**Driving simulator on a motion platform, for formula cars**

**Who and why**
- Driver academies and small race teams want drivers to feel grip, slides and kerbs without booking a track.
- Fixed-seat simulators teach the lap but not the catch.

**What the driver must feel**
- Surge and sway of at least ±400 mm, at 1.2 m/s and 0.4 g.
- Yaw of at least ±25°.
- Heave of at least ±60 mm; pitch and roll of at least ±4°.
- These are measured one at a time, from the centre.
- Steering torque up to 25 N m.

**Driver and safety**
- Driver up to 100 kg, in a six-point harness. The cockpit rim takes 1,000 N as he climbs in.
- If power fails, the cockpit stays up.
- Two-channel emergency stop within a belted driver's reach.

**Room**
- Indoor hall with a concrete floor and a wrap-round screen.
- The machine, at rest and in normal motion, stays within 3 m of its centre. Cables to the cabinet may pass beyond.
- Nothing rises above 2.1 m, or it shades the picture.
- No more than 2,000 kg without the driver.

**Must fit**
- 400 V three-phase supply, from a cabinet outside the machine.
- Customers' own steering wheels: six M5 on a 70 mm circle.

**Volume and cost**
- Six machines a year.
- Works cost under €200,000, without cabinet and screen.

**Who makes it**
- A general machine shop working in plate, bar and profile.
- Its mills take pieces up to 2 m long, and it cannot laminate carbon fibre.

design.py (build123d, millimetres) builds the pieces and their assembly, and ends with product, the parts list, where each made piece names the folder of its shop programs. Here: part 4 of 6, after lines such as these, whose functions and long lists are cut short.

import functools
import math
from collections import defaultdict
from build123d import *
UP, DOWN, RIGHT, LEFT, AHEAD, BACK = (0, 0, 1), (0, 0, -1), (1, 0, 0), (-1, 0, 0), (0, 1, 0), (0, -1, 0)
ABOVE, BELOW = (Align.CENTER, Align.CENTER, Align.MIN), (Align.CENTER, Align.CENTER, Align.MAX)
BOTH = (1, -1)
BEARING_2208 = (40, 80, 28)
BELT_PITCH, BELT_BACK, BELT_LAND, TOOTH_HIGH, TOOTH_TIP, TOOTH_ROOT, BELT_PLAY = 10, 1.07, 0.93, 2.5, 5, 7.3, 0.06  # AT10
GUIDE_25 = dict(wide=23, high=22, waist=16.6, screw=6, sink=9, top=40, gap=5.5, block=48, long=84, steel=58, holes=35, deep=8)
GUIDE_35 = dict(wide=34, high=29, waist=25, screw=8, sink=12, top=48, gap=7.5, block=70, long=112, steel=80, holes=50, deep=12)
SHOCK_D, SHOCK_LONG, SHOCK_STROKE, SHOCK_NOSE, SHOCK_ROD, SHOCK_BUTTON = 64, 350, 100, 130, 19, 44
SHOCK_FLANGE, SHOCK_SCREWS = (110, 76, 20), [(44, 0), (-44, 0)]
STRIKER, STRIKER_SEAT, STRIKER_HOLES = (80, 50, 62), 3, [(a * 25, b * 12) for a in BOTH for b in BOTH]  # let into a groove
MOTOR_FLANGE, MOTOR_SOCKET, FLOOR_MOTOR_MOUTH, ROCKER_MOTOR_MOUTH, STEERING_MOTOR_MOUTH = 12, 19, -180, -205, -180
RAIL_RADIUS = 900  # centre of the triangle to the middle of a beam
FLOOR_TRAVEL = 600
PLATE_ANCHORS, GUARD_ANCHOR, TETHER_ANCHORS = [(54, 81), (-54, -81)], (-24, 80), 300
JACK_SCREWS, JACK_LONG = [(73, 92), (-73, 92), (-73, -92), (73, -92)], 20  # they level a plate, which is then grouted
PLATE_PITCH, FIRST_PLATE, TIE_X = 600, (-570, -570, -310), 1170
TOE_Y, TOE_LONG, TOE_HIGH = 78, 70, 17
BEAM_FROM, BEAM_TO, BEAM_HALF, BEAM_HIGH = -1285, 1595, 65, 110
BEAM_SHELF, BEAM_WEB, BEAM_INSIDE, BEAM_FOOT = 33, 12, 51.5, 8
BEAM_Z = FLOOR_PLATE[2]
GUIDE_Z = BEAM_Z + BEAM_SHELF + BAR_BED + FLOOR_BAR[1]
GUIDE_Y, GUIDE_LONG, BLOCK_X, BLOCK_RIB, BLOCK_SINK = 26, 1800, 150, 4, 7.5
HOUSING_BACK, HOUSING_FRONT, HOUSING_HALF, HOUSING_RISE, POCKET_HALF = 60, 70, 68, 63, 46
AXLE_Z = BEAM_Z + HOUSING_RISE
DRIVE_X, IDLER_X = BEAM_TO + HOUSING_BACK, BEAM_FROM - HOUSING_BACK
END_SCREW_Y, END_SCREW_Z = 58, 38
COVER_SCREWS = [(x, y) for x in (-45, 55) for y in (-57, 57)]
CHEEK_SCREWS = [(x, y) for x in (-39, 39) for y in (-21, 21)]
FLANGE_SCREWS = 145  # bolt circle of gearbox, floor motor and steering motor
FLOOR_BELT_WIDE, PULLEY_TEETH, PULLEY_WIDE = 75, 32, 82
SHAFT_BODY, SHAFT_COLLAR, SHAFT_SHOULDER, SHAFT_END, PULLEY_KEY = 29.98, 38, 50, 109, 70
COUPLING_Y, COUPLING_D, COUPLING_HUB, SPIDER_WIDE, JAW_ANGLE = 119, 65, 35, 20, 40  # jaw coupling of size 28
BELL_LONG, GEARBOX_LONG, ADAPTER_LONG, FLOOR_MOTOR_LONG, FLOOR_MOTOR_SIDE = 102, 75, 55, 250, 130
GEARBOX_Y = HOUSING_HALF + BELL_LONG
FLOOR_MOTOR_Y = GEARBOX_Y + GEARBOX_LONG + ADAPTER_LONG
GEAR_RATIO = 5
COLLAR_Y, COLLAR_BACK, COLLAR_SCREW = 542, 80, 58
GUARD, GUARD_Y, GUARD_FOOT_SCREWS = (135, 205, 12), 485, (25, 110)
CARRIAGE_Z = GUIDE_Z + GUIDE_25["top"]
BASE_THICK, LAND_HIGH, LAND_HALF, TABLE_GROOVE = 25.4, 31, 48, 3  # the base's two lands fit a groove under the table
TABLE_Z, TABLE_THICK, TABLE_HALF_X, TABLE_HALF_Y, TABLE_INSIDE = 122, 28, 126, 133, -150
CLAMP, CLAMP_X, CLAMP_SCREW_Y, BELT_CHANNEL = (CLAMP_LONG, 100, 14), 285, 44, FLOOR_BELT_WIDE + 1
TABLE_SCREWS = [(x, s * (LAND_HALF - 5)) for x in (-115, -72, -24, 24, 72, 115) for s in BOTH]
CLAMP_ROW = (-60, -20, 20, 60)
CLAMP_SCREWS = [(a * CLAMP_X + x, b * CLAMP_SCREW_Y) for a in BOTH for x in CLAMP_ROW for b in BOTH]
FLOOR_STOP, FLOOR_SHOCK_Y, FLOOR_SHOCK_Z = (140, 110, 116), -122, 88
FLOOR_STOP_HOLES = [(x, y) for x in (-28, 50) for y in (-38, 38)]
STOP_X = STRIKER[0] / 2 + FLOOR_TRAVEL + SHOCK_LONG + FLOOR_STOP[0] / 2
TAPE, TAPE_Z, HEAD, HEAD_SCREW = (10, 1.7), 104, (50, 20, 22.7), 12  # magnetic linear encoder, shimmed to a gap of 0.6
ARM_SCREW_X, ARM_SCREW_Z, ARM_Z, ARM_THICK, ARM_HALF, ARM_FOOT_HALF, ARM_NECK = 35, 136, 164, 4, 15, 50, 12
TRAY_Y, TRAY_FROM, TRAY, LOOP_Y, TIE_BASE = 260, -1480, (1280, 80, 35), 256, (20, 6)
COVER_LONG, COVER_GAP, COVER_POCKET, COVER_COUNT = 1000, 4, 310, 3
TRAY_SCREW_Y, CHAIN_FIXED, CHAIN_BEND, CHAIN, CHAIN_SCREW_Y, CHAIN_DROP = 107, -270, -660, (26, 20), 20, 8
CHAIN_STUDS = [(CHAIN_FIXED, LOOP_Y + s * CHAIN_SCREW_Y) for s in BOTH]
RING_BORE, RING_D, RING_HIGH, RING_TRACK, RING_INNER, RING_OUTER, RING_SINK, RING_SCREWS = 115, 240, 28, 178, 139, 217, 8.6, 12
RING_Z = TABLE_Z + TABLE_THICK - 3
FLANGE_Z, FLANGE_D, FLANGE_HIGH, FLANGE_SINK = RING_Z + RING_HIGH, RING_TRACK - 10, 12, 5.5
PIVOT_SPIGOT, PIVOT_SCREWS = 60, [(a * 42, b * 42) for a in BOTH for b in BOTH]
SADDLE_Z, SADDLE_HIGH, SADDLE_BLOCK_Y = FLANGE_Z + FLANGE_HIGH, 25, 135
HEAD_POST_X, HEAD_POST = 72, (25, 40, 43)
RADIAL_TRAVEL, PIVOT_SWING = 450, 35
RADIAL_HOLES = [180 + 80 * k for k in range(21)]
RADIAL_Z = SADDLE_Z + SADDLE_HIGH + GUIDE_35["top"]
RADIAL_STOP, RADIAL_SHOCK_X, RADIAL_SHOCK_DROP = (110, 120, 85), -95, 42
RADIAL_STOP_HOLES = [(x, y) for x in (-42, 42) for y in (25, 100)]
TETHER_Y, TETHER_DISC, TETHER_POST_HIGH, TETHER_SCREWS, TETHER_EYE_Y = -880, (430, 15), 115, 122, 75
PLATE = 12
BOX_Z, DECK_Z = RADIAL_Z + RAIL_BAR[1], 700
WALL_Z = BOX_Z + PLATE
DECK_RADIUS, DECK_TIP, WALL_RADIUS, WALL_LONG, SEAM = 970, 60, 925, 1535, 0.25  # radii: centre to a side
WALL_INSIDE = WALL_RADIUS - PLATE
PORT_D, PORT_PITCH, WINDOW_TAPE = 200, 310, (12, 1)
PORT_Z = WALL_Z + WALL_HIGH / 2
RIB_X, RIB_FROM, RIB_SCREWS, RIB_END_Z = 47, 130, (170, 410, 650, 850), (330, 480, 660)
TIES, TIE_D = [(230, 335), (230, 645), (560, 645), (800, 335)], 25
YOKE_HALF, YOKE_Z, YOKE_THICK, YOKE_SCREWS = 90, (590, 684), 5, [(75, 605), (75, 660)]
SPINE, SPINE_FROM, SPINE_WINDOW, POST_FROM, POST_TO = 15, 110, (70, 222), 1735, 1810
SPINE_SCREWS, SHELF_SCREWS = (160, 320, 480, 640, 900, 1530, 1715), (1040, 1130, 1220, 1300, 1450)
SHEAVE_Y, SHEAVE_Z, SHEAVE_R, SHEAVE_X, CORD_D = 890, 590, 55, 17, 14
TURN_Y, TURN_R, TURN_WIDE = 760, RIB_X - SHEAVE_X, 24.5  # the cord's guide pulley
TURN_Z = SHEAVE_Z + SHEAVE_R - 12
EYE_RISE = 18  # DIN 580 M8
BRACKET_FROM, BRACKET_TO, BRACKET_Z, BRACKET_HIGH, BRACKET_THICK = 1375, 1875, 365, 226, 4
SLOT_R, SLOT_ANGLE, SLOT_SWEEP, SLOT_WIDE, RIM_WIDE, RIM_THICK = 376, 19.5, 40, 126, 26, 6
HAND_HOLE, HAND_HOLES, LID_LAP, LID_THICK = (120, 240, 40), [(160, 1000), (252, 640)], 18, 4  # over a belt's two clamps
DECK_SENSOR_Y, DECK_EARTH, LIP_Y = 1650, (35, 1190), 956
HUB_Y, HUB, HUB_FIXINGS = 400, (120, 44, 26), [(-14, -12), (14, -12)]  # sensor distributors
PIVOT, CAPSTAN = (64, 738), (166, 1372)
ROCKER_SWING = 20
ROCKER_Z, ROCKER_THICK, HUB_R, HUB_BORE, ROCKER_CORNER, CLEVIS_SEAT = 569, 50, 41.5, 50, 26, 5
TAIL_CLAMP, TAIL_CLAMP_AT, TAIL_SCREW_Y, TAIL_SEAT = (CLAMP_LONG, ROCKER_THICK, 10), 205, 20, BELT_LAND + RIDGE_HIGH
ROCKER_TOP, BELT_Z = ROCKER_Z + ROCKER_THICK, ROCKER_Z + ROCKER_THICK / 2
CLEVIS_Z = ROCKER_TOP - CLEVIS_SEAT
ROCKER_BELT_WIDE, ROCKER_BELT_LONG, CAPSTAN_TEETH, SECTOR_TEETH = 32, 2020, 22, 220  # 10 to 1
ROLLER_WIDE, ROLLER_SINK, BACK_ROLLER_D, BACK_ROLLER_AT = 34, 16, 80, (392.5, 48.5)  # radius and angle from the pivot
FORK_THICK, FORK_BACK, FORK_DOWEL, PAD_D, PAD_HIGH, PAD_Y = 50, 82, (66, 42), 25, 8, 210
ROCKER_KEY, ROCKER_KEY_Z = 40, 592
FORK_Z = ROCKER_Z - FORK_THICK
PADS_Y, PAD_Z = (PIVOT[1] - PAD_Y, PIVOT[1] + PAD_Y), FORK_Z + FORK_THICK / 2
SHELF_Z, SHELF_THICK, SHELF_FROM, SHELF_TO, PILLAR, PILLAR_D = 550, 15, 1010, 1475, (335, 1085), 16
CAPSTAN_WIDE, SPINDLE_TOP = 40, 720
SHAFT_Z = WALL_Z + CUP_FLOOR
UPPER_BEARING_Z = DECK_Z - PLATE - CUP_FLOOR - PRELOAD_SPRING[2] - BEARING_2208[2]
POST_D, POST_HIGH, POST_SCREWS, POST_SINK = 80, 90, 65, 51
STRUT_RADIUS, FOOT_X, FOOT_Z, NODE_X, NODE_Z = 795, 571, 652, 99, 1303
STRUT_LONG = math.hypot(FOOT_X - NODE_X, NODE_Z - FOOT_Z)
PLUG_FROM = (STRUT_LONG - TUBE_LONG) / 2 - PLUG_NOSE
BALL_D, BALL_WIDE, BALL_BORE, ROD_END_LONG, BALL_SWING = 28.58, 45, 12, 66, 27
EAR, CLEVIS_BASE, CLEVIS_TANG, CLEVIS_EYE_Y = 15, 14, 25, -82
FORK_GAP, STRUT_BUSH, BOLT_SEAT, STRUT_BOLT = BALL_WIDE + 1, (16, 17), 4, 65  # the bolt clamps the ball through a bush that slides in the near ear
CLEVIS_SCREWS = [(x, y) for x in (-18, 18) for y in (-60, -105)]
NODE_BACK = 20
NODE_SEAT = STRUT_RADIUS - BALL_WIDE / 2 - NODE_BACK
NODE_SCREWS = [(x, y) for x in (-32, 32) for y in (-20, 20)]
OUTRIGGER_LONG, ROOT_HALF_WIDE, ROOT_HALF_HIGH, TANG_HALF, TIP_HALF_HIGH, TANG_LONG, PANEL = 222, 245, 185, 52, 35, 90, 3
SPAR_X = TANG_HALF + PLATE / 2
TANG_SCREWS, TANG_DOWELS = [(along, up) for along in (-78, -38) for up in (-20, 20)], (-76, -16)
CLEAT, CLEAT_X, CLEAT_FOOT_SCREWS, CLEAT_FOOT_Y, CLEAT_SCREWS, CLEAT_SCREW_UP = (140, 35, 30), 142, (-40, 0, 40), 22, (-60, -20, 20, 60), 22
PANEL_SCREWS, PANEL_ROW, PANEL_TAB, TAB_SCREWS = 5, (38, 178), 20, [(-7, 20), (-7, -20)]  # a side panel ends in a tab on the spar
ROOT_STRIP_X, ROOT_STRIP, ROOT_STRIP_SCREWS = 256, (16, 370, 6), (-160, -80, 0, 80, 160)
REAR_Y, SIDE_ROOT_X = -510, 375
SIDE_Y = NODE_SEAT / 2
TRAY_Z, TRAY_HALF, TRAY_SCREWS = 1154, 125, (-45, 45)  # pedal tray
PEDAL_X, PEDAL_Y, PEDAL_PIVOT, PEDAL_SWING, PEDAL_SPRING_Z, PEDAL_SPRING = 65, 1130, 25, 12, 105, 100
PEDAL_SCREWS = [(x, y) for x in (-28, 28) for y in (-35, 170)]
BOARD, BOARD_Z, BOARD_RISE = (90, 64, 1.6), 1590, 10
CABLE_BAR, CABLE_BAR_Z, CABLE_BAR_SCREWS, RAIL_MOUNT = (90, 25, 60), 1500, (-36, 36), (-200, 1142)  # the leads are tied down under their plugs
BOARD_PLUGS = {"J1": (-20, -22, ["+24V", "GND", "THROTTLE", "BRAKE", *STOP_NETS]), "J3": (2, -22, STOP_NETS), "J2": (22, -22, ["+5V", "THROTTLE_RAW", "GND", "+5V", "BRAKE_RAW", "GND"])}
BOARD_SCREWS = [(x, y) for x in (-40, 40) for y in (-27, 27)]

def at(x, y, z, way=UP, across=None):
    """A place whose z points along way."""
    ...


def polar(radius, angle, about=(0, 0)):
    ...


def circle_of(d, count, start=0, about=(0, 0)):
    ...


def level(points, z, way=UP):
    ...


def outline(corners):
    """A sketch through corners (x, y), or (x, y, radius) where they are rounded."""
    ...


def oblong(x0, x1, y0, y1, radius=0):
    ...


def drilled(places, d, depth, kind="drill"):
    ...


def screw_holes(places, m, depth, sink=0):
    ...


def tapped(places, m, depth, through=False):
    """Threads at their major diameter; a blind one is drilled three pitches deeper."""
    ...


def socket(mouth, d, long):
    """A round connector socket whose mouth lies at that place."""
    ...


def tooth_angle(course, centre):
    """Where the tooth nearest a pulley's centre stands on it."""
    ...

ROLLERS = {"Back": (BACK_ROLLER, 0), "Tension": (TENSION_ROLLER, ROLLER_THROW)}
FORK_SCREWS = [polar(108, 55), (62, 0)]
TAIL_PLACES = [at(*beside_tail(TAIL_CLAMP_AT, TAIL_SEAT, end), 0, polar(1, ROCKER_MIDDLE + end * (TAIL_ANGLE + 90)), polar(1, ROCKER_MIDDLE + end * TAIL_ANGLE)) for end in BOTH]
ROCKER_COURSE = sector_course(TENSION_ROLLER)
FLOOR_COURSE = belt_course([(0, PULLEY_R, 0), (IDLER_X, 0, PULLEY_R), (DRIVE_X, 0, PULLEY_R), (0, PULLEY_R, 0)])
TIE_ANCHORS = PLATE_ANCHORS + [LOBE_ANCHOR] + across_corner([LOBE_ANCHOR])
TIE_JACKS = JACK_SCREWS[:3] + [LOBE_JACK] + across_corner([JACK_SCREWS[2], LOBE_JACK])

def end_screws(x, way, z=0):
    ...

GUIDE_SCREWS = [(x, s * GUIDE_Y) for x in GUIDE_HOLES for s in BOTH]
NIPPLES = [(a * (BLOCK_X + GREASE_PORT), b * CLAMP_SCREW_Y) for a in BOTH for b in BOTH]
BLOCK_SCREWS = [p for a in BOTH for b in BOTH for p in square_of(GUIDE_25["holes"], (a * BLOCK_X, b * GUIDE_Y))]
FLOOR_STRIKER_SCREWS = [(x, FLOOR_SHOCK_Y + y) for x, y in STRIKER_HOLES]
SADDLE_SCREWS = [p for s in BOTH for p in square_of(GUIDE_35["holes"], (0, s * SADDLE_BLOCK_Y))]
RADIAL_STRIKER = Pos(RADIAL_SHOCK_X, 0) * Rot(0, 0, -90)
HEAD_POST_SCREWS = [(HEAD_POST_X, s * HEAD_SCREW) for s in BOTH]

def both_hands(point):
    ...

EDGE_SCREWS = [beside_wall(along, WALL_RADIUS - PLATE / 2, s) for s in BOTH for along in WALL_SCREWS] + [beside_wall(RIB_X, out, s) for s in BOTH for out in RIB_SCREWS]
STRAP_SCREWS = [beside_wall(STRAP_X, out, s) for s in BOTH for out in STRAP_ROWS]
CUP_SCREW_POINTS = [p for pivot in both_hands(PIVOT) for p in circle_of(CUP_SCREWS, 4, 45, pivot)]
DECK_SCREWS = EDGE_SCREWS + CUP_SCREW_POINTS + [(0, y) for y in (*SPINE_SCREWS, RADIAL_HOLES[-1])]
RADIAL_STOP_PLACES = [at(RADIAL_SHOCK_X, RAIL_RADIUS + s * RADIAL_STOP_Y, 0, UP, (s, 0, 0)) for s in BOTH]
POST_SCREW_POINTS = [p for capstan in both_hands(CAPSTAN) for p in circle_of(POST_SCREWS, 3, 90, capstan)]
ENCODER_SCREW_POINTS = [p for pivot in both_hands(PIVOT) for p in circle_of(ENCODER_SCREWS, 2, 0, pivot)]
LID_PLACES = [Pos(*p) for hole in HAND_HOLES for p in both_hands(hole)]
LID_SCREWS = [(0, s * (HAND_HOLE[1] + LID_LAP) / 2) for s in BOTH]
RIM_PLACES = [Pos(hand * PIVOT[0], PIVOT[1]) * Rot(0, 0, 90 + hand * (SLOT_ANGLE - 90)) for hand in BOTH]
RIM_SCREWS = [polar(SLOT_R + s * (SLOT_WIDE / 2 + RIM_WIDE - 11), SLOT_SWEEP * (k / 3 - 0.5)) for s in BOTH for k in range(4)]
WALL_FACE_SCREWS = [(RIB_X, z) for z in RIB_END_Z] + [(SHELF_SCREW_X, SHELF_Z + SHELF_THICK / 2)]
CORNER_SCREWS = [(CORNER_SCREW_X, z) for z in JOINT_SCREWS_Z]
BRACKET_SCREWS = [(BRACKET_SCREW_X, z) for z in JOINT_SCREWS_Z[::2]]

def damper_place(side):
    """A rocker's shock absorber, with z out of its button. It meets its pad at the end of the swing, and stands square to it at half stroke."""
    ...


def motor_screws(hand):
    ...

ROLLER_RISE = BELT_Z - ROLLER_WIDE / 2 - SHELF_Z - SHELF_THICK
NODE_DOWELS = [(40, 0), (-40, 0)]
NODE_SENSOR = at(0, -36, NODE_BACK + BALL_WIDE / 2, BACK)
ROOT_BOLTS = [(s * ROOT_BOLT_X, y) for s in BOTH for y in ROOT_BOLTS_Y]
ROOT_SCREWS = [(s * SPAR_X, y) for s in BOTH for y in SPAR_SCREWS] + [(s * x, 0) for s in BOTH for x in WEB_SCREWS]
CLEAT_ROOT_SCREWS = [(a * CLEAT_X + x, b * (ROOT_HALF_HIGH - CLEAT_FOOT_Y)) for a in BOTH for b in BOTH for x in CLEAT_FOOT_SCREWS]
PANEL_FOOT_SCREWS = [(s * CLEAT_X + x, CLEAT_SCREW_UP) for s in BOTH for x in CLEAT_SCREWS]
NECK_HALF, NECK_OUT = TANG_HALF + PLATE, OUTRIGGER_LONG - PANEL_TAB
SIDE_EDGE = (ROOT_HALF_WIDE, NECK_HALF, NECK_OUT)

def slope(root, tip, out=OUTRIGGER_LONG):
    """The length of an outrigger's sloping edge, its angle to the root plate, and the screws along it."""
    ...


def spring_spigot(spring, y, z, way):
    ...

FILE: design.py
def make_pedal_base(spring):
    with BuildPart() as base:
        extrude(oblong(-38, 38, -48, 182, 6), amount=6)
        with Locations((15, 0, 0), (-15, 0, 0)):
            Box(9.6, 36, PEDAL_PIVOT + 14, align=ABOVE)
        with Locations(at(0, 0, PEDAL_PIVOT, RIGHT)):
            Cylinder(5, 44)
        extrude(oblong(-22, 22, 8 + PEDAL_SPRING, 40 + PEDAL_SPRING, 3), amount=PEDAL_SPRING_Z + 22)  # sensor body and spring seat
        spring_spigot(spring, 8 + PEDAL_SPRING, PEDAL_SPRING_Z, BACK)
        socket(at(0, 50 + PEDAL_SPRING, 60, AHEAD), 8, 10)
        screw_holes(level(PEDAL_SCREWS, 6), 6, 6)
    return base.part

def make_pedal_arm(spring):
    """About its pivot: the heel rests on the base, and the toe meets it at the end of the stroke."""
    sole = PEDAL_PIVOT - 6
    toe = polar(40, PEDAL_SWING, polar(sole, PEDAL_SWING - 90))
    with BuildPart() as arm:
        extrude(Plane.YZ * outline([(-30, -sole), (-18, -sole), (0, -13), toe, (toe[0], toe[1] + 10), (8, 22), (8, 215), (-8, 215), (-8, 16), (-30, -8)]), amount=10, both=True)
        extrude(Plane.XZ.offset(8) * oblong(-35, 35, 130, 240, 8), amount=5)
        with Locations(at(0, 8, PEDAL_SPRING_Z - PEDAL_PIVOT, AHEAD)):
            Cylinder(spring["outer"] / 2 + 1, 8, align=BELOW)
        spring_spigot(spring, 8, PEDAL_SPRING_Z - PEDAL_PIVOT, AHEAD)
        drilled([at(x, -13, z, BACK) for x in (-22, 22) for z in (150, 185, 220)], 9, 5)
        drilled([at(10, 0, 0, RIGHT)], 10.1, 20)
    return arm.part


THROTTLE_SPRING = dict(wire=3, outer=24, active_coils=12, free_length=110)  # 30 to 85 N at the pad
BRAKE_SPRING = dict(wire=7.5, outer=40, active_coils=7, free_length=102)  # 115 to 1070 N at the pad


def make_spring(size):
    with BuildPart() as spring:
        Cylinder(size["outer"] / 2, PEDAL_SPRING, align=ABOVE)
        Hole(size["outer"] / 2 - size["wire"])
    return spring.part


def make_throttle_spring():
    return make_spring(THROTTLE_SPRING)


def make_brake_spring():
    return make_spring(BRAKE_SPRING)


def make_interface_board():
    long, wide, thick = BOARD
    with BuildPart() as board:
        Box(long, wide, thick, align=ABOVE)
        drilled(level(BOARD_SCREWS, thick), 3.2, thick)
    return board.part


def make_cable_bar():
    """Stands out from the head bulkhead, with a tie mount under each of the board's plugs."""
    with BuildPart() as bar:
        Box(*CABLE_BAR, align=ABOVE)
        tapped([at(x, 0, 0, DOWN) for x in CABLE_BAR_SCREWS], 6, 15)
        tapped([at(x, 0, CABLE_BAR[2]) for x, _, _ in BOARD_PLUGS.values()], 4, 11)
    return bar.part


def make_standoff():
    with BuildPart() as standoff:
        with BuildSketch():
            RegularPolygon(2.75, 6, major_radius=False)
        extrude(amount=BOARD_RISE)
        Cylinder(1.5, 6, align=BELOW)
        drilled([at(0, 0, BOARD_RISE)], 3, 7)
    return standoff.part


# ================================================================ layout: where each copy lies, what it moves with, and when it goes in
PLACES, BODIES = defaultdict(list), defaultdict(list)
JOINS, JOINTS, LOOPS, COUPLES, STOPS, DRIVES, SPRINGS, BENDS, CORDS = [], [], [], [], [], [], [], [], []
HERE = Location()
CORNERS = [Rot(0, 0, 120 * k) for k in range(3)]  # front, rear left, rear right
MODULES = [corner * Pos(0, RAIL_RADIUS) for corner in CORNERS]


class Bench:
    """A sub-assembly in a frame of its own."""

    def __init__(self, frame, body, steps=None):
        self.frame, self.body, self.steps = frame, body, [] if steps is None else steps

    def within(self, place=HERE, body=None):
        return Bench(self.frame * place, body or self.body, self.steps)

    def aside(self, place=HERE, body=None):
        return Bench(self.frame * place, body or self.body)

    def point(self, x=0, y=0, z=0):
        return [round(v, 3) for v in (self.frame * Pos(x, y, z)).position]

    def way(self, way=UP):
        return [round(v, 6) for v in (self.frame * Pos(*way)).position - self.frame.position]

    def copy(self, piece, place=HERE, body=None):
        PLACES[piece].append(self.frame * place)
        BODIES[body or self.body].append(f"{piece}-{len(PLACES[piece])}")
        return BODIES[body or self.body][-1]

    def step(self, copies, way=UP, travel=300, slip=None):
        """With slip, they first come in sideways by that move."""
        route = {"path": [self.way(tuple(Vector(way) * travel)), self.way(slip)]} if slip else {"from": self.way(way), "travel": travel}
        self.steps.append({"put": copies, **route})
        return copies

    def put(self, piece, place=HERE, way=UP, travel=300, body=None):
        return self.step([self.copy(piece, place, body)], way, travel)[0]

    def put_all(self, piece, places, way=UP, travel=300, body=None, slip=None):
        return self.step([self.copy(piece, place, body) for place in places], way, travel, slip)

    def lay(self, piece, place, how):
        self.steps.append({"put": [self.copy(piece, place)], "in_place": how})
        return self.steps[-1]["put"][0]

    def screw(self, m, long, places, body=None, slip=None):
        """Cap screws that all point one way. They go in with thread locker, save where it would touch the plastic of tub or seat."""
        return self.put_all(f"Screw M{m}x{long}", places, tuple(Plane(places[0]).z_dir), long + (12 if slip else 3), body, slip)

    def mount(self, name, other, way=UP, travel=300, slip=None):
        self.steps.append({"group": name, "steps": other.steps})
        self.step(["@" + name], way, travel, slip)

    def bearing(self, name, place, inner, outer, way=UP, travel=150):
        return self.step([self.copy(f"{name} inner ring", place, inner), self.copy(f"{name} outer ring", place, outer)], way, travel)

    def joint(self, name, kind, on, moves, axis=UP, swing=None, **more):
        JOINTS.append({"name": name, "type": kind, "on": on, "moves": moves, "at": self.point(), "axis": self.way(axis), **({"range": [-swing, swing]} if swing else {}), **more})


def join(how, first, *others):
    JOINS.extend([first, other, how] for other in others)


def build_floor_drive(module, n):
    """Motor, 5 to 1 gearbox, coupling, keyed shaft, pulley."""
    turning, rotor = f"floor pulley {n}", f"floor rotor {n}"
    bench = module.aside(Pos(DRIVE_X, 0, AXLE_Z))
    bench.put("Drive housing")
    axis = bench.within(at(0, 0, 0, AHEAD, RIGHT))
    keyed = axis.within(Rot(0, 0, -(tooth_angle(FLOOR_COURSE, (DRIVE_X, 0)) % (360 / PULLEY_TEETH))), turning)
    pulley = keyed.put("Floor pulley", way=LEFT)
    spindle = keyed.aside()
    shaft = spindle.put("Pulley shaft")
    spindle.put("Key 8x7x70", Pos(11, 0, 0), RIGHT, 20)
    axis.mount(f"pulley shaft {n}", spindle)
    join("glue", pulley, shaft)
    keyed.put("Pulley spacer", at(0, 0, -PULLEY_WIDE / 2, DOWN), DOWN, 150)
    for s in BOTH:
        inner, _ = axis.bearing("Bearing 6205", at(0, 0, s * SHAFT_SHOULDER, (0, 0, s)), turning, "floor", (0, 0, s))
        join("press", inner, shaft)
    cap = axis.within(at(0, 0, -HOUSING_HALF, DOWN, RIGHT))
    cap.put("Bearing cap")
    cap.screw(8, 25, level(CHEEK_SCREWS, 6))
    axis.put("Coupling housing", Pos(0, 0, HOUSING_HALF))
    axis.screw(8, 80, level(CHEEK_SCREWS, GEARBOX_Y - 36))
    join("clamp", keyed.put("Coupling hub", Pos(0, 0, COUPLING_Y - SPIDER_WIDE / 2)), shaft)  # its screws are tightened down the open bore
    keyed.put("Coupling spider", Pos(0, 0, COUPLING_Y))
    front, rear, flange = Pos(0, 0, GEARBOX_Y), Pos(0, 0, GEARBOX_Y + GEARBOX_LONG), circle_of(FLANGE_SCREWS, 4, 45)
    gearbox = keyed.aside()  # it gets its hub on the bench, and plugs into the spider
    output, sun = gearbox.copy("Gearbox output", front), axis.copy("Gearbox input", rear, rotor)
    gearbox.step([axis.copy("Gearbox case", front), axis.copy("Gearbox adapter", rear), output, sun])
    join("clamp", gearbox.put("Coupling hub", at(0, 0, COUPLING_Y + SPIDER_WIDE / 2, DOWN, LEFT), DOWN, 60), output)
    axis.mount(f"gearbox and hub {n}", gearbox)
    for s in BOTH:  # the key reaches these through the adapter's holes
        axis.screw(8, 30, level([p for p in flange if p[0] * s > 0], GEARBOX_Y + 15), slip=(s * 100, 0, 0))
    seat = at(0, 0, FLOOR_MOTOR_Y, DOWN, RIGHT)
    motor = axis.step([axis.copy("Floor motor", seat), axis.copy("Floor motor rotor", seat, rotor)])
    join("clamp", sun, motor[1])
    axis.screw(8, 25, level(flange, FLOOR_MOTOR_Y + MOTOR_FLANGE))
    module.mount(f"floor drive {n}", bench, RIGHT)
    module.screw(8, 70, end_screws(DRIVE_X + HOUSING_FRONT - 76, RIGHT, AXLE_Z))
    axis.joint(turning, "hinge", "floor", turning)
    axis.within(Pos(0, 0, FLOOR_MOTOR_Y)).joint(rotor, "hinge", "floor", rotor)
    COUPLES.append({"follows": rotor, "drive": turning, "ratio": GEAR_RATIO, "between": [sun, output], "unit": True})
    DRIVES.append({"joint": f"carriage {n}", "by": motor, "rated": 1700, "peak": 4500, "speed": 1500, "brake": True})


def build_floor_idler(module, n):
    turning = f"floor idler {n}"
    bench = module.aside(Pos(IDLER_X, 0, AXLE_Z) * Rot(0, 0, 180))
    bench.put("Idler housing")
    axis = bench.within(at(0, 0, 0, AHEAD, RIGHT))
    wheel = axis.aside(body=turning)
    drum = wheel.put("Idler drum")
    for s in BOTH:
        _, outer = wheel.bearing("Bearing 6205", at(0, 0, s * PULLEY_WIDE / 2, (0, 0, -s)), "floor", turning, (0, 0, s))
        join("press", outer, drum)
    bench.mount(f"idler drum {n}", wheel)
    axis.put_all("Idler spacer", [at(0, 0, s * PULLEY_WIDE / 2, (0, 0, s)) for s in BOTH], LEFT)
    axis.put("Idler axle")
    bench.screw(8, 80, [at(HOUSING_FRONT, s * END_SCREW_Y, 0, RIGHT) for s in BOTH])
    module.mount(f"floor tensioner {n}", bench, LEFT)
    module.screw(8, 70, end_screws(IDLER_X - HOUSING_FRONT + 76, LEFT, AXLE_Z))
    axis.joint(turning, "hinge", "floor", turning)


def build_floor_rail(site, n):
    module = site.aside(MODULES[n - 1])
    beam = module.put("Floor beam", Pos(0, 0, BEAM_Z))
    join("glue", module.put("Rail bed", Pos(0, 0, BEAM_Z + BEAM_SHELF)), beam, module.put("Floor rail bar", Pos(0, 0, GUIDE_Z)))
    module.put_all("Floor guide rail", [Pos(0, s * GUIDE_Y, GUIDE_Z) for s in BOTH])
    module.screw(6, 35, level(GUIDE_SCREWS, GUIDE_Z + GUIDE_25["high"] - GUIDE_25["sink"]))  # the inner rail's are tightened last, as the carriage is run along
    module.put_all("Floor guide block", [at(a * BLOCK_X, b * GUIDE_Y, GUIDE_Z, UP, (a, 0, 0)) for a in BOTH for b in BOTH], LEFT, 1550, f"carriage {n}")
    join("glue", module.put("Floor encoder tape", at(0, BEAM_HALF, TAPE_Z, AHEAD, RIGHT), AHEAD), beam)
    build_floor_drive(module, n)
    build_floor_idler(module, n)
    site.mount(f"floor rail {n}", module, travel=400)


SHOCK_FLANGE_AT = {"Floor": SHOCK_LONG, "Radial": SHOCK_NOSE + SHOCK_FLANGE[2]}


def fit_shock(face, kind):
    """Screws a shock absorber to a face of its stop block, and returns its plunger, which rests extended."""
    button = Pos(0, 0, SHOCK_FLANGE_AT[kind])
    _, plunger = face.step([face.copy(f"{kind} shock absorber", button), face.copy(f"{kind} shock plunger", button)])
    face.screw(10, 40, level(SHOCK_SCREWS, SHOCK_FLANGE[2]))
    return plunger


def build_carriage(site, n):
    carriage, saddle, pulley = f"carriage {n}", f"saddle {n}", f"Floor pulley-{n}"
    module, top = site.within(MODULES[n - 1]), CARRIAGE_Z + BASE_THICK
    base = module.put("Carriage base", Pos(0, 0, CARRIAGE_Z), body=carriage)
    module.screw(6, 25, level(BLOCK_SCREWS, top - BLOCK_SINK), carriage)
    module.put_all("Grease nipple", [at(x, y, top, UP, AHEAD) for x, y in NIPPLES], travel=30, body=carriage)  # all four look out of the triangle
    table = module.aside(Pos(0, 0, TABLE_Z), carriage)
    table.put("Carriage table")
    striker = table.put("Striker", at(0, FLOOR_SHOCK_Y, STRIKER_SEAT, DOWN, RIGHT), DOWN)
    table.screw(10, 30, level(FLOOR_STRIKER_SCREWS, TABLE_THICK - 14))
    module.mount(f"table and striker {n}", table)
    module.screw(6, 20, level(TABLE_SCREWS, TABLE_Z + TABLE_THICK - 12), carriage)
    belt = module.lay("Floor belt", at(0, FLOOR_BELT_WIDE / 2, AXLE_Z, BACK, RIGHT), "threaded")  # drawn closed; its ends meet under the table
    module.put_all("Belt clamp", level(both_hands((CLAMP_X, 0)), top), body=carriage)
    module.screw(6, 25, level(CLAMP_SCREWS, top + CLAMP[2]), carriage)
    module.step([module.copy("Energy chain", Pos(0, LOOP_Y)), module.copy("Chain end bracket", Pos(0, LOOP_Y, ARM_Z - ARM_THICK), carriage)])
    module.put_all("Chain nut", level(CHAIN_STUDS, 6), travel=20, slip=(0, 0, 300))
    arm = module.aside(Pos(0, TABLE_HALF_Y, 0), carriage)
    arm.put("Encoder arm", Pos(0, 0, ARM_Z))
    arm.put("Saddle post", at(0, 0, TAPE_Z, BACK, UP), BACK)
    arm.screw(6, 16, [at(s * HEAD_SCREW, ARM_THICK, TAPE_Z, AHEAD) for s in BOTH])
    head = arm.within(at(0, -HEAD_POST[2], TAPE_Z, BACK, LEFT))
    head.put("Linear encoder head")
    head.screw(4, 12, level(both_hands((HEAD_SCREW, 0)), 4))
    module.mount(f"encoder arm {n}", arm, AHEAD, 75, (0, 0, 300))
    module.screw(6, 16, [at(s * ARM_SCREW_X, TABLE_HALF_Y + ARM_THICK, ARM_SCREW_Z, AHEAD) for s in BOTH], carriage)
    module.screw(4, 8, [at(0, LOOP_Y + s * CHAIN_SCREW_Y, ARM_Z - ARM_THICK - 4, DOWN) for s in BOTH], carriage, (300, 0, 0))
    for s in BOTH:
        place = at(s * STOP_X, FLOOR_SHOCK_Y, BEAM_Z, UP, (s, 0, 0))
        stop = module.aside(place)
        stop.put("Floor stop")
        plunger = fit_shock(stop.within(at(-FLOOR_STOP[0] / 2, 0, FLOOR_SHOCK_Z - BEAM_Z, LEFT, AHEAD)), "Floor")
        module.mount(f"floor stop {2 * n - (s > 0)}", stop)
        module.within(place).screw(12, 130, level(FLOOR_STOP_HOLES, FLOOR_STOP[2]))
        STOPS.append({"joint": carriage, "at": s * FLOOR_TRAVEL, "between": [striker, plunger]})
    for end in (Pos(DRIVE_X, 0, AXLE_Z + HOUSING_RISE), Pos(IDLER_X, 0, AXLE_Z + HOUSING_RISE) * Rot(0, 0, 180)):
        module.put("Housing cover", end)
        module.within(end).screw(4, 10, level(COVER_SCREWS, 2))
    module.within(Pos(0, 0, CARRIAGE_Z)).joint(carriage, "slide", "floor", carriage, RIGHT, FLOOR_TRAVEL)
    COUPLES.insert(0, {"follows": f"floor pulley {n}", "drive": carriage, "ratio": 360 / (PULLEY_TEETH * BELT_PITCH), "between": [pulley, base], "belt": belt})
    COUPLES.append({"follows": f"floor idler {n}", "drive": f"floor pulley {n}", "between": [f"Idler drum-{n}", pulley], "belt": belt})

    module.bearing("Pivot bearing", Pos(0, 0, RING_Z), saddle, carriage)
    module.screw(8, 35, level(circle_of(RING_OUTER, RING_SCREWS), FLANGE_Z - RING_SINK), carriage)
    module.put("Pivot flange", Pos(0, 0, FLANGE_Z), body=saddle)
    module.put_all("Low head screw", level(circle_of(RING_INNER, RING_SCREWS), SADDLE_Z - FLANGE_SINK), travel=25, body=saddle)

    ring, slide = module.within(Pos(0, 0, RING_Z + RING_HIGH / 2)), module.within(Pos(0, 0, RADIAL_Z))
    if n == 1:
        ring.joint("pivot 1", "hinge", carriage, saddle, UP, PIVOT_SWING)
        slide.joint("radial 1", "slide", saddle, "box", BACK, RADIAL_TRAVEL)
    else:
        slide.joint(f"radial {n}", "slide", "box", saddle, AHEAD, RADIAL_TRAVEL)
        LOOPS.append({"between": [saddle, carriage], "at": ring.point(), "axis": list(UP)})


COVER_PLACES = [Pos(-92, -2090) * Rot(0, 0, -4) * Pos(-k * COVER_LONG, 0) for k in range(COVER_COUNT)]


def anchor(bench, plate, points, thick):
    for copy in bench.put_all("Floor anchor", level(points, thick)):
        join("rests", copy, plate)


def build_floor(site):
    clamps = []
    for k, module in enumerate(MODULES):
        stations = [FIRST_PLATE[k] + PLATE_PITCH * i for i in range(3)]
        for x in (*stations, -TIE_X):
            spot = site.within(module * Pos(x, 0))
            piece, anchors, jacks = ("Floor plate", PLATE_ANCHORS, JACK_SCREWS) if x in stations else ("Corner tie", TIE_ANCHORS, TIE_JACKS)
            plate = spot.put(piece)
            spot.put_all("Jack screw", level(jacks, JACK_LONG), travel=25)  # all twelve plates are brought into one plane, within 0.1 a metre; the grout is left off
            anchor(spot, plate, anchors, BEAM_Z)
        clamps += [(module, 1, [-TIE_X, *stations]), (module, -1, [-TIE_X, *stations, TIE_X])]
    tether = site.within(Pos(0, TETHER_Y))
    anchor(tether, tether.put("Tether disc"), circle_of(TETHER_ANCHORS, 4, 45), TETHER_DISC[1])
    tether.put("Tether post", Pos(0, 0, TETHER_DISC[1]))
    tether.screw(8, 70, level(circle_of(TETHER_SCREWS, 4), TETHER_DISC[1] + 56))
    tether.put("Eye bolt", Pos(0, 0, TETHER_DISC[1] + TETHER_POST_HIGH))
    for n in (1, 2, 3):
        build_floor_rail(site, n)
    for module, s, stations in clamps:
        site.within(module).put_all("Toe clamp", [at(x, s * TOE_Y, BEAM_Z, UP, (s, 0, 0)) for x in stations], (0, s, 0), 15, slip=(0, 0, 300))
    site.screw(10, 30, [module * at(x, s * TOE_Y, BEAM_Z + TOE_HIGH) for module, s, stations in clamps for x in stations])
    for n, module in enumerate(MODULES, 1):
        bench = site.aside(module)
        join("press", bench.put("Cable tray", Pos(TRAY_FROM, TRAY_Y)), *bench.put_all("Clinch stud", level(CHAIN_STUDS, 0), DOWN, 20))
        site.mount(f"tray and studs {n}", bench)
        site.screw(6, 12, [module * at(x, TRAY_SCREW_Y, BEAM_Z + 2) for x in (-TIE_X, FIRST_PLATE[n - 1])])
        end = site.within(module * Pos(DRIVE_X, 0))
        end.put("Motor collar", at(0, COLLAR_Y, AXLE_Z, BACK, RIGHT), AHEAD, 60)
        guard = end.aside(Pos(-COLLAR_BACK - GUARD[2], GUARD_Y))
        guard.put("Guard plate", at(0, 0, 0, RIGHT, AHEAD))
        foot = guard.put("Guard foot", way=LEFT)
        guard.screw(6, 25, [at(GUARD[2], y, GUARD[2] / 2, RIGHT) for y in GUARD_FOOT_SCREWS])
        end.mount(f"motor guard {n}", guard, LEFT)
        end.screw(6, 25, [at(-COLLAR_BACK - GUARD[2], COLLAR_Y, AXLE_Z + s * COLLAR_SCREW, LEFT) for s in BOTH])
        anchor(site.within(guard.frame), foot, [GUARD_ANCHOR], GUARD[2])
    for place in COVER_PLACES:
        site.step([site.copy("Floor cover", place), site.copy("Floor cover lid", place)])


ROCKERS = [(2 * k + (hand < 0) + 1, corner, hand) for k, corner in enumerate(CORNERS) for hand in BOTH]


def side_of(corner, hand):
    """The frame of the wall beside a rocker; the rocker lies toward -hand along its x."""
    return corner * Rot(0, 0, -60 * hand)


def strut_line(hand):
    """A strut's foot, its direction, and the direction square to it in the plane of its wall."""
    along = Vector(hand * (FOOT_X - NODE_X), 0, NODE_Z - FOOT_Z).normalized()
    return Vector(-hand * FOOT_X, STRUT_RADIUS, FOOT_Z), along, Vector(AHEAD).cross(along)


def build_rod_end(end, carrier, way):
    eye = end.aside()
    eye.step([eye.copy("Rod end"), eye.copy("Rod end ball", Rot(90, 0, 0), carrier)])
    eye.put("Lock nut", Pos(0, 0, PLUG_FROM - 8), travel=40)
    end.mount(f"rod end of {end.body} on {carrier}", eye, way, 80)


def pin_balls(fork, places):
    """Bush and bolt for each ball that lies at those places along x."""
    fork.put_all("Strut bush", [at(x, BALL_WIDE / 2, 0, AHEAD) for x in places], AHEAD, 30)
    fork.put_all("Strut bolt", [at(x, BALL_WIDE / 2 + STRUT_BUSH[1], 0, AHEAD) for x in places], AHEAD, 100)


def build_rocker(box, n, corner, hand):
    """Belt, sector, clevis; an elastic cord pulls the way that lifts the cockpit."""
    name = f"rocker {n}"
    pivot = box.within(corner * Pos(hand * PIVOT[0], PIVOT[1]))
    flat, keyed = at(0, 0, BELT_Z, (0, 0, hand), (hand, 0, 0)), at(0, 0, 0, UP, (hand, 0, 0))
    bench = pivot.aside(body=name)
    shaft = bench.put("Rocker shaft", keyed * Pos(0, 0, SHAFT_Z))
    fork = bench.put("Stop fork", keyed * Pos(0, 0, FORK_Z))
    join("press", fork, bench.put("Dowel 12x50", Pos(hand * FORK_DOWEL[0], FORK_DOWEL[1], ROCKER_Z - 25)))
    for s in BOTH:
        damper = bench.within(keyed * Pos(0, 0, FORK_Z) * damper_place(-s * hand))
        _, plunger = damper.step([damper.copy("Rocker shock absorber"), damper.copy("Rocker shock plunger")], DOWN, 80)
        STOPS.append({"joint": name, "at": s * ROCKER_SWING, "between": [plunger, f"Stop pad-{2 * n - (s > 0)}"]})
    bench.put("Key 14x9x40", keyed * Pos(HUB_BORE / 2 - 5.5, 0, ROCKER_KEY_Z), (hand, 0, 0), 30)
    rocker = bench.put("Rocker", flat)
    bench.screw(12, 80, [at(hand * x, y, ROCKER_TOP) for x, y in FORK_SCREWS])
    bench.put("Shaft nut", Pos(0, 0, ROCKER_TOP))
    join("press", shaft, *(bench.bearing("Roller bearing", Pos(0, 0, z), name, "box", way)[0] for z, way in ((SHAFT_Z, DOWN), (UPPER_BEARING_Z, UP))))
    belt = bench.within(body="box").lay("Rocker belt", flat * Pos(0, 0, -ROCKER_BELT_WIDE / 2), "threaded")  # its free loop drops over the capstan before the rollers go in
    for place in TAIL_PLACES:  # the clamps carry the belt along as the rocker swings; it is drawn at mid swing
        tail = bench.within(flat * place)
        BENDS.append([belt, tail.put("Tail clamp", travel=40)])
        tail.screw(5, 20, [at(x, s * TAIL_SCREW_Y, TAIL_CLAMP[2]) for x in CLAMP_ROW for s in BOTH])
    foot = Bench(side_of(corner, hand) * Pos(-hand * FOOT_X, STRUT_RADIUS, CLEVIS_Z), name, bench.steps)
    foot.put("Clevis")
    foot.screw(8, 60, level(CLEVIS_SCREWS, 2 * CLEVIS_SEAT - ROCKER_THICK, DOWN))
    foot.put("Eye bolt", Pos(0, CLEVIS_EYE_Y, CLEVIS_TANG) * Rot(0, 0, 90))
    ball, along, across = strut_line(hand)
    build_rod_end(Bench(side_of(corner, hand) * at(*ball, along, across), f"strut {n}", bench.steps), name, UP)
    pin_balls(foot.within(Pos(0, 0, FOOT_Z - CLEVIS_Z)), [0])
    box.mount(f"rocker and shaft {n}", bench, travel=500)
    pivot.put("Preload spring", Pos(0, 0, UPPER_BEARING_Z + BEARING_2208[2]))
    pivot.put("Bearing cup", at(0, 0, DECK_Z - PLATE, DOWN, RIGHT))

    pivot.within(Pos(0, 0, BELT_Z)).joint(name, "hinge", "box", name, (0, 0, -hand), ROCKER_SWING)
    COUPLES.append({"follows": f"capstan {n}", "drive": name, "between": [f"Capstan-{n}", rocker], "belt": belt})
    for kind, ((x, y), throw) in ROLLERS.items():
        idler, turning = pivot.within(Pos(hand * x, y, SHELF_Z + SHELF_THICK)), f"{kind.lower()} roller {n}"
        middle = idler.within(Pos(0, 0, ROLLER_RISE + ROLLER_WIDE / 2), turning)
        _, roller = idler.step([idler.copy(f"{kind} roller hub"), middle.copy(f"{kind} roller")])
        idler.screw(12, 45, [at(0, throw, ROLLER_RISE + ROLLER_WIDE - ROLLER_SINK)])
        middle.joint(turning, "hinge", "box", turning)
        COUPLES.append({"follows": turning, "drive": f"capstan {n}", "between": [roller, f"Capstan-{n}"], "belt": belt, "crossed": kind == "Back"})
    DRIVES.append({"joint": name, "by": [f"Rocker motor-{n}", f"Rocker motor rotor-{n}"], "rated": 245, "peak": 735, "speed": 150, "brake": True})  # the peak pulls the belt with 2.1 kN at the rim

    side, z, x = box.within(side_of(corner, hand)), TURN_Z + TURN_WIDE / 2, -hand * SHEAVE_X
    lead = [((-hand * RIB_X, TURN_Y - TURN_R, z), (hand, 0, 0)), ((x, TURN_Y, z), AHEAD), ((x, SHEAVE_Y, z), AHEAD),
            ((x, SHEAVE_Y + SHEAVE_R, SHEAVE_Z), DOWN), ((x, SHEAVE_Y + SHEAVE_R, WALL_Z + 2 * EYE_RISE), DOWN)]
    CORDS.append({"d": CORD_D, "finish": "light grey fabric", "through": [[name, foot.point(hand * EYE_RISE, CLEVIS_EYE_Y, CLEVIS_TANG + EYE_RISE), foot.way((hand, 0, 0))],
                                                                        *(["box", side.point(*p), side.way(w)] for p, w in lead)]})


def build_motor_shelf(box, k):
    shelf = box.aside(CORNERS[k])
    shelf.put("Motor shelf", Pos(0, 0, SHELF_Z))
    phase = tooth_angle(ROCKER_COURSE, (CAPSTAN[0] - PIVOT[0], CAPSTAN[1] - PIVOT[1]))
    for n, _, hand in ROCKERS[2 * k:2 * k + 2]:
        axis = shelf.within(Pos(hand * CAPSTAN[0], CAPSTAN[1]))
        turning = axis.within(Rot(0, 0, 90 + hand * (phase - 90)), f"capstan {n}")
        axis.step([axis.copy("Rocker motor", Pos(0, 0, SHELF_Z) * Rot(0, 0, 90 + 30 * hand)), turning.copy("Rocker motor rotor", Pos(0, 0, SHELF_Z))], DOWN)
        shelf.screw(10, 25, level(motor_screws(hand), SHELF_Z - MOTOR_FLANGE, DOWN))
        turning.put("Capstan", Pos(0, 0, BELT_Z))
        spindle = turning.aside()
        join("press", spindle.put("Capstan spindle", Pos(0, 0, BELT_Z + CAPSTAN_WIDE / 2)), spindle.bearing("Bearing 6205", at(0, 0, SPINDLE_TOP, DOWN), f"capstan {n}", "box")[0])
        shelf.mount(f"spindle and bearing {n}", spindle)
        turning.screw(12, 130, [at(0, 0, SPINDLE_TOP)])
        axis.within(Pos(0, 0, SHELF_Z)).joint(f"capstan {n}", "hinge", "box", f"capstan {n}")
    corner = box.within(CORNERS[k])
    corner.put_all("Pillar", level(both_hands(PILLAR), WALL_Z), travel=450)
    corner.screw(8, 25, level(both_hands(PILLAR), BOX_Z, DOWN))
    corner.mount(f"motor shelf {k + 1}", shelf, travel=500)
    corner.screw(8, 30, level([(0, y) for y in SHELF_SCREWS] + both_hands(PILLAR), SHELF_Z + SHELF_THICK))


def build_radial_stops(third, n):
    for s, place in zip(BOTH, RADIAL_STOP_PLACES):
        stop = third.aside(Pos(0, 0, BOX_Z) * place)
        stop.put("Radial stop")
        plunger = fit_shock(stop.within(at(0, 0, -RADIAL_SHOCK_DROP, BACK, RIGHT)), "Radial")
        third.mount(f"radial stop {2 * n - (s > 0)}", stop, DOWN)
        third.within(place).put_all("Screw M12x35", level(RADIAL_STOP_HOLES, WALL_Z), travel=480)
        STOPS.append({"joint": f"radial {n}", "at": s * RADIAL_TRAVEL, "between": [f"Striker-{n + 3}", plunger]})


def build_saddle(module, n):
    """It is screwed to its guide blocks while the box still stands on trestles."""
    module.put_all("Radial guide block", [at(0, s * SADDLE_BLOCK_Y, RADIAL_Z, DOWN, AHEAD) for s in BOTH], AHEAD, 1200)
    bench = module.aside(Pos(0, 0, SADDLE_Z))
    bench.put("Saddle")
    striker = bench.within(RADIAL_STRIKER)
    striker.put("Striker", Pos(0, 0, SADDLE_HIGH - STRIKER_SEAT))
    striker.screw(10, 30, level(STRIKER_HOLES, 11, DOWN))
    bench.put("Saddle post", Pos(HEAD_POST_X, 0, SADDLE_HIGH))
    bench.screw(6, 30, level(HEAD_POST_SCREWS, 6.5, DOWN))
    head = bench.within(at(HEAD_POST_X, 0, SADDLE_HIGH + HEAD_POST[2], UP, BACK))
    head.put("Linear encoder head")
    head.screw(4, 12, level(both_hands((HEAD_SCREW, 0)), 4))
    module.mount(f"saddle and striker {n}", bench, DOWN)
    module.screw(8, 25, level(SADDLE_SCREWS, SADDLE_Z + 10, DOWN))

def build_box(site):
    box = site.aside(body="box")
    for k, place in enumerate(CORNERS):
        third = box.within(place)
        plate = third.put("Bottom plate", Pos(0, 0, BOX_Z), travel=500)
        third.put("Spine", at(0, 0, WALL_Z, RIGHT, AHEAD), travel=450)
        tie_under_spine(third, k)
        third.put("Corner post", Pos(0, POST_FROM, WALL_Z), travel=450)
        third.put("Rail bar", Pos(0, 0, RADIAL_Z), DOWN)
        rail = third.within(at(0, 0, RADIAL_Z, DOWN, AHEAD))
        rail.put("Radial guide rail")
        rail.screw(8, 70, [at(x, 0, GUIDE_35["high"] - GUIDE_35["sink"]) for x in RADIAL_HOLES])
        join("glue", third.put("Radial encoder tape", at(HEAD_POST_X, RAIL_RADIUS, BOX_Z, DOWN, AHEAD), DOWN), plate)
        for hand in BOTH:
            third.put_all("Stop pad", [at(hand * SPINE / 2, y, PAD_Z, (hand, 0, 0)) for y in PADS_Y], (hand, 0, 0), 20)
        third.put_all("Bearing cup", level(both_hands(PIVOT), WALL_Z), travel=100)
        box.put_all("Rib", [side_of(place, hand) * at(-hand * RIB_X, 0, WALL_Z, RIGHT, AHEAD) for hand in BOTH], travel=450)
    box.put_all("Seam strap", [side_of(place, 1) * Pos(0, 0, WALL_Z) for place in CORNERS], travel=450)
    box.put_all("Countersunk screw", [place * p for place in CORNERS for p in level(STRAP_SCREWS, BOX_Z, DOWN)], DOWN, 30)
    for k, place in enumerate(CORNERS):
        side = box.within(side_of(place, 1))
        side.put_all("Rib tie", [at(0, out, z, RIGHT) for out, z in TIES], travel=450)
        axle = side.aside(Pos(0, SHEAVE_Y, SHEAVE_Z))
        axle.put("Rib tie", at(0, 0, 0, RIGHT))
        for s in BOTH:
            axle.put("Sheave", at(0, 0, 0, (s, 0, 0)), (s, 0, 0), 60)
        side.mount(f"sheaves {k + 1}", axle)
        for s in BOTH:
            side.screw(8, 25, [at(s * (RIB_X + PLATE / 2), out, z, (s, 0, 0)) for out, z in TIES + [(SHEAVE_Y, SHEAVE_Z)]])
        side.put_all("Guide pulley", level(both_hands((RIB_X, TURN_Y)), TURN_Z))
        side.put_all("Pulley bolt", level(both_hands((RIB_X, TURN_Y)), TURN_Z + 25))
        build_motor_shelf(box, k)
    for rocker in ROCKERS:
        build_rocker(box, *rocker)

    for n, place, hand in ROCKERS:
        side = box.within(side_of(place, hand))
        wall = side.aside()
        panel = wall.put("Wall", at(0, WALL_RADIUS - PLATE / 2, WALL_Z, (0, hand, 0), (-hand, 0, 0)), AHEAD)
        if n in (4, 5):
            ports = wall.within(at(-hand * 1.5 * PORT_PITCH, WALL_INSIDE, PORT_Z, BACK, RIGHT))
            join("glue", ports.put("Window tape"), ports.put("Port window", Pos(0, 0, WINDOW_TAPE[1])), panel)
            side.mount(f"rear wall {n - 3}", wall, AHEAD)
        else:
            side.steps.extend(wall.steps)
        side.screw(6, 25, [at(-hand * x, WALL_RADIUS, z, AHEAD) for x, z in WALL_FACE_SCREWS + (CORNER_SCREWS if n != 3 else []) if z < YOKE_Z[0]])
        if n == 3:
            side.put("Cable bracket", at(0, WALL_RADIUS + BRACKET_THICK / 2, BRACKET_Z, AHEAD, LEFT), AHEAD)
            for long, screws in ((30, CORNER_SCREWS), (16, BRACKET_SCREWS)):
                side.screw(6, long, [at(-x, WALL_RADIUS + BRACKET_THICK, z, AHEAD) for x, z in screws])
    box.screw(6, 25, [place * p for place in CORNERS for p in level(EDGE_SCREWS + CUP_SCREW_POINTS, BOX_Z, DOWN)])
    for place in CORNERS:
        side = box.within(side_of(place, 1))
        side.put("Sheave yoke", at(0, WALL_RADIUS, YOKE_Z[0], AHEAD, LEFT), AHEAD)
        for long, screws in ((30, [(RIB_X, RIB_END_Z[-1])]), (16, YOKE_SCREWS)):
            side.screw(6, long, [at(s * x, WALL_RADIUS + YOKE_THICK, z, AHEAD) for s in BOTH for x, z in screws])
        side.put_all("Eye bolt", level(both_hands((SHEAVE_X, SHEAVE_Y + SHEAVE_R)), WALL_Z), travel=20, slip=(0, 100, 0))
    for n, module in enumerate(MODULES, 1):
        build_radial_stops(box.within(CORNERS[n - 1]), n)
        build_saddle(box.within(module, f"saddle {n}"), n)
    box.put("Eye bolt", at(0, TETHER_EYE_Y, BOX_Z, DOWN, RIGHT), DOWN, 60)
    site.mount("box", box, travel=400)
    CORDS.append({"d": 8, "finish": "dark grey fabric", "through": [["floor", [0, TETHER_Y + EYE_RISE, TETHER_DISC[1] + TETHER_POST_HIGH + EYE_RISE], list(AHEAD)],
                                                                  ["floor", [-420, TETHER_Y + 300, 6], list(AHEAD)], ["floor", [-430, TETHER_Y + 760, 6], list(AHEAD)],
                                                                  ["box", [0, TETHER_EYE_Y, BOX_Z - 2 * EYE_RISE], list(UP)]]})
    for n, module in enumerate(MODULES, 1):  # from above, through holes in the bottom plates
        site.within(module, f"saddle {n}").put_all("Screw M10x25", level(PIVOT_SCREWS, SADDLE_Z + SADDLE_HIGH - 10), travel=550)


def build_strut(site, n, corner, hand):
    name = f"strut {n}"
    side = site.within(side_of(corner, hand), name)
    foot, along, across = strut_line(hand)
    head = foot + along * STRUT_LONG
    bench = side.aside()
    tube = bench.put("Strut tube", at(*(foot + head) / 2, along, across))
    for ball, way in ((foot, along), (head, -along)):
        end = bench.within(at(*ball, way, across))
        join("glue", end.put("Strut plug", Pos(0, 0, PLUG_FROM), DOWN, 80), tube)
    build_rod_end(end, "cockpit", DOWN)
    side.mount(name, bench, tuple(along))
    side.within(Pos(foot)).joint(f"foot {n}", "ball", f"rocker {n}", name, tuple(along), BALL_SWING)
    if n == 1:
        side.within(Pos(head)).joint("head 1", "ball", name, "cockpit", tuple(along), BALL_SWING)
    else:
        LOOPS.append({"between": [name, "cockpit"], "type": "ball", "at": side.point(*head), "axis": side.way(tuple(along))})


def close_deck(site):
    for k, place in enumerate(CORNERS):
        deck = site.within(place * Pos(0, 0, DECK_Z), "box")
        bench, brought = deck.aside(), (BOTH, (-1,), ())[k]  # the seams whose straps this plate brings along

        def splice(where, hands):
            if hands:
                where.put_all("Countersunk screw", level([p for p in STRAP_SCREWS if math.copysign(1, p[0]) in hands], 0), travel=30)

        (bench if brought else deck).put("Deck plate", Pos(0, 0, -PLATE))
        if brought:
            bench.put_all("Seam strap", [side_of(HERE, hand) * Pos(0, 0, -2 * PLATE) for hand in brought], DOWN)
            splice(bench, brought)
            deck.mount(f"deck plate and straps {k + 1}", bench)
        splice(deck, [hand for hand in BOTH if hand not in brought])
        deck.screw(6, 25, level(DECK_SCREWS, 0))
        deck.put_all("Deck lid", LID_PLACES)
        deck.screw(6, 16, [lid * p for lid in LID_PLACES for p in level(LID_SCREWS, LID_THICK)])
        deck.put_all("Slot rim", RIM_PLACES)
        deck.screw(6, 16, [rim * p for rim in RIM_PLACES for p in level(RIM_SCREWS, RIM_THICK)])
        for n, _, hand in ROCKERS[2 * k:2 * k + 2]:
            deck.put("Deck post", Pos(hand * CAPSTAN[0], CAPSTAN[1]))
            pivot = Pos(hand * PIVOT[0], PIVOT[1])
            _, hub = deck.step([deck.copy("Rocker encoder", pivot), deck.copy("Rocker encoder hub", pivot, f"rocker {n}")])
            join("clamp", hub, f"Rocker shaft-{n}")
        deck.put_all("Washer M5", level(POST_SCREW_POINTS, POST_HIGH - POST_SINK), travel=60)
        deck.screw(5, 50, level(POST_SCREW_POINTS, POST_HIGH - POST_SINK + 1))
        deck.screw(4, 12, level(ENCODER_SCREW_POINTS, 6))
        deck.put("Deck accelerometer", Pos(0, DECK_SENSOR_Y))
        deck.put("Sensor distributor", Pos(0, HUB_Y))
        deck.within(Pos(0, HUB_Y)).screw(4, 12, level(HUB_FIXINGS, 5))


ROOTS = {"rear": at(0, REAR_Y, NODE_Z, BACK, RIGHT), "right": at(SIDE_ROOT_X, SIDE_Y, NODE_Z, RIGHT, AHEAD), "left": at(-SIDE_ROOT_X, SIDE_Y, NODE_Z, LEFT, BACK)}
NODES = {"rear": Rot(0, 0, 180), "right": Rot(0, 0, -60), "left": Rot(0, 0, 60)}


def build_outrigger(cockpit, name):
    bench = cockpit.aside(ROOTS[name])
    bench.put("Root plate")
    ribs = bench.within(Pos(0, 0, PLATE))
    arm = ribs.aside()
    block = arm.put("Rear tip block" if name == "rear" else "Side tip block", Pos(0, 0, OUTRIGGER_LONG) * Rot(0, 0, 180 * (name == "left")))
    for s in BOTH:
        spar = arm.put("Outrigger spar", at(s * SPAR_X, 0, 0, RIGHT, AHEAD), (s, 0, 0))
        arm.screw(8, 25, [at(s * NECK_HALF, up, OUTRIGGER_LONG + along, (s, 0, 0)) for along, up in TANG_SCREWS])
        for dowel in arm.put_all("Dowel 10x30", [at(s * (NECK_HALF - 0.5), 0, OUTRIGGER_LONG + along, (-s, 0, 0)) for along in TANG_DOWELS], (s, 0, 0), 40):
            join("press", dowel, block, spar)
    ribs.mount(f"{name} spars and tip", arm)
    ribs.put_all("Outrigger web", [at(0, 0, 0, (0, -s, 0), (s, 0, 0)) for s in BOTH])
    ribs.put_all("Root cleat", [Rot(0, 0, turn) * Pos(s * CLEAT_X, -ROOT_HALF_HIGH) for turn in (0, 180) for s in BOTH])
    bench.screw(6, 16, level(ROOT_SCREWS + CLEAT_ROOT_SCREWS, 6.5, DOWN))
    for turn in (0, 180, 90, 270):
        piece, edge, rows = ("Outrigger side panel", SIDE_EDGE, [0]) if turn % 180 else ("Outrigger top panel", (ROOT_HALF_HIGH, TIP_HALF_HIGH), [SPAR_X, -SPAR_X])
        _, angle, screws = slope(*edge)
        face = ribs.within(Rot(0, 0, turn) * Pos(0, -edge[0]) * Rot(angle, 0, 0))
        face.put(piece)
        capped = name == "rear" and turn == 180
        if capped:
            face.put_all("Cap strip", [Pos(x, 0, PANEL) for x in rows])
        face.screw(6, 16, [at(x, y, PANEL * (1 + capped)) for x in rows for y in screws] + ([] if turn % 180 else level(PANEL_FOOT_SCREWS, PANEL)))
    for s in BOTH:
        ribs.screw(6, 12, [at(s * (NECK_HALF + PANEL), up, OUTRIGGER_LONG + along, (s, 0, 0)) for along, up in TAB_SCREWS])
    ribs.put_all("Root strip", level(both_hands((ROOT_STRIP_X, 0)), 0))
    ribs.screw(6, 16, [at(s * ROOT_STRIP_X, y, ROOT_STRIP[2]) for s in BOTH for y in ROOT_STRIP_SCREWS])
    node = Bench(NODES[name] * at(0, NODE_SEAT, NODE_Z, AHEAD, LEFT), "cockpit", bench.steps)
    body, cap = node.put("Node"), NODE_BACK + FORK_GAP
    join("press", body, *node.put_all("Dowel 8x24", level(NODE_DOWELS, cap - 12)))
    node.put("Rear node cap" if name == "rear" else "Side node cap", Pos(0, 0, cap))
    node.screw(10, 90, level(NODE_SCREWS, cap + EAR - 9))
    node.put("Node accelerometer", NODE_SENSOR, BACK, 40)
    seat = cockpit.within(ROOTS[name])
    seat.mount(f"{name} outrigger", bench)
    seat.screw(10, 40 if name == "rear" else 60, level(ROOT_BOLTS, PLATE))


def build_pedal(tray, name, x):
    title, joint = name.capitalize(), f"{name} pedal"
    pedal = tray.within(Pos(x, PEDAL_Y, TRAY_Z + PLATE / 2))
    base, arm = pedal.step([pedal.copy(f"{title} pedal base"), pedal.copy(f"{title} pedal", Pos(0, 0, PEDAL_PIVOT), joint)])
    pedal.screw(6, 16, level(PEDAL_SCREWS, 6))
    spring = pedal.put(f"{title} spring", at(0, 8, PEDAL_SPRING_Z, AHEAD))
    pedal.within(Pos(0, 0, PEDAL_PIVOT)).joint(joint, "hinge", "cockpit", joint, LEFT, range=[0, PEDAL_SWING])
    STOPS.extend({"joint": joint, "at": angle, "between": [arm, base]} for angle in (0, PEDAL_SWING))
    SPRINGS.append({"copy": spring, "from": [joint, pedal.point(0, 8, PEDAL_SPRING_Z)], "to": ["cockpit", pedal.point(0, 8 + PEDAL_SPRING, PEDAL_SPRING_Z)]})
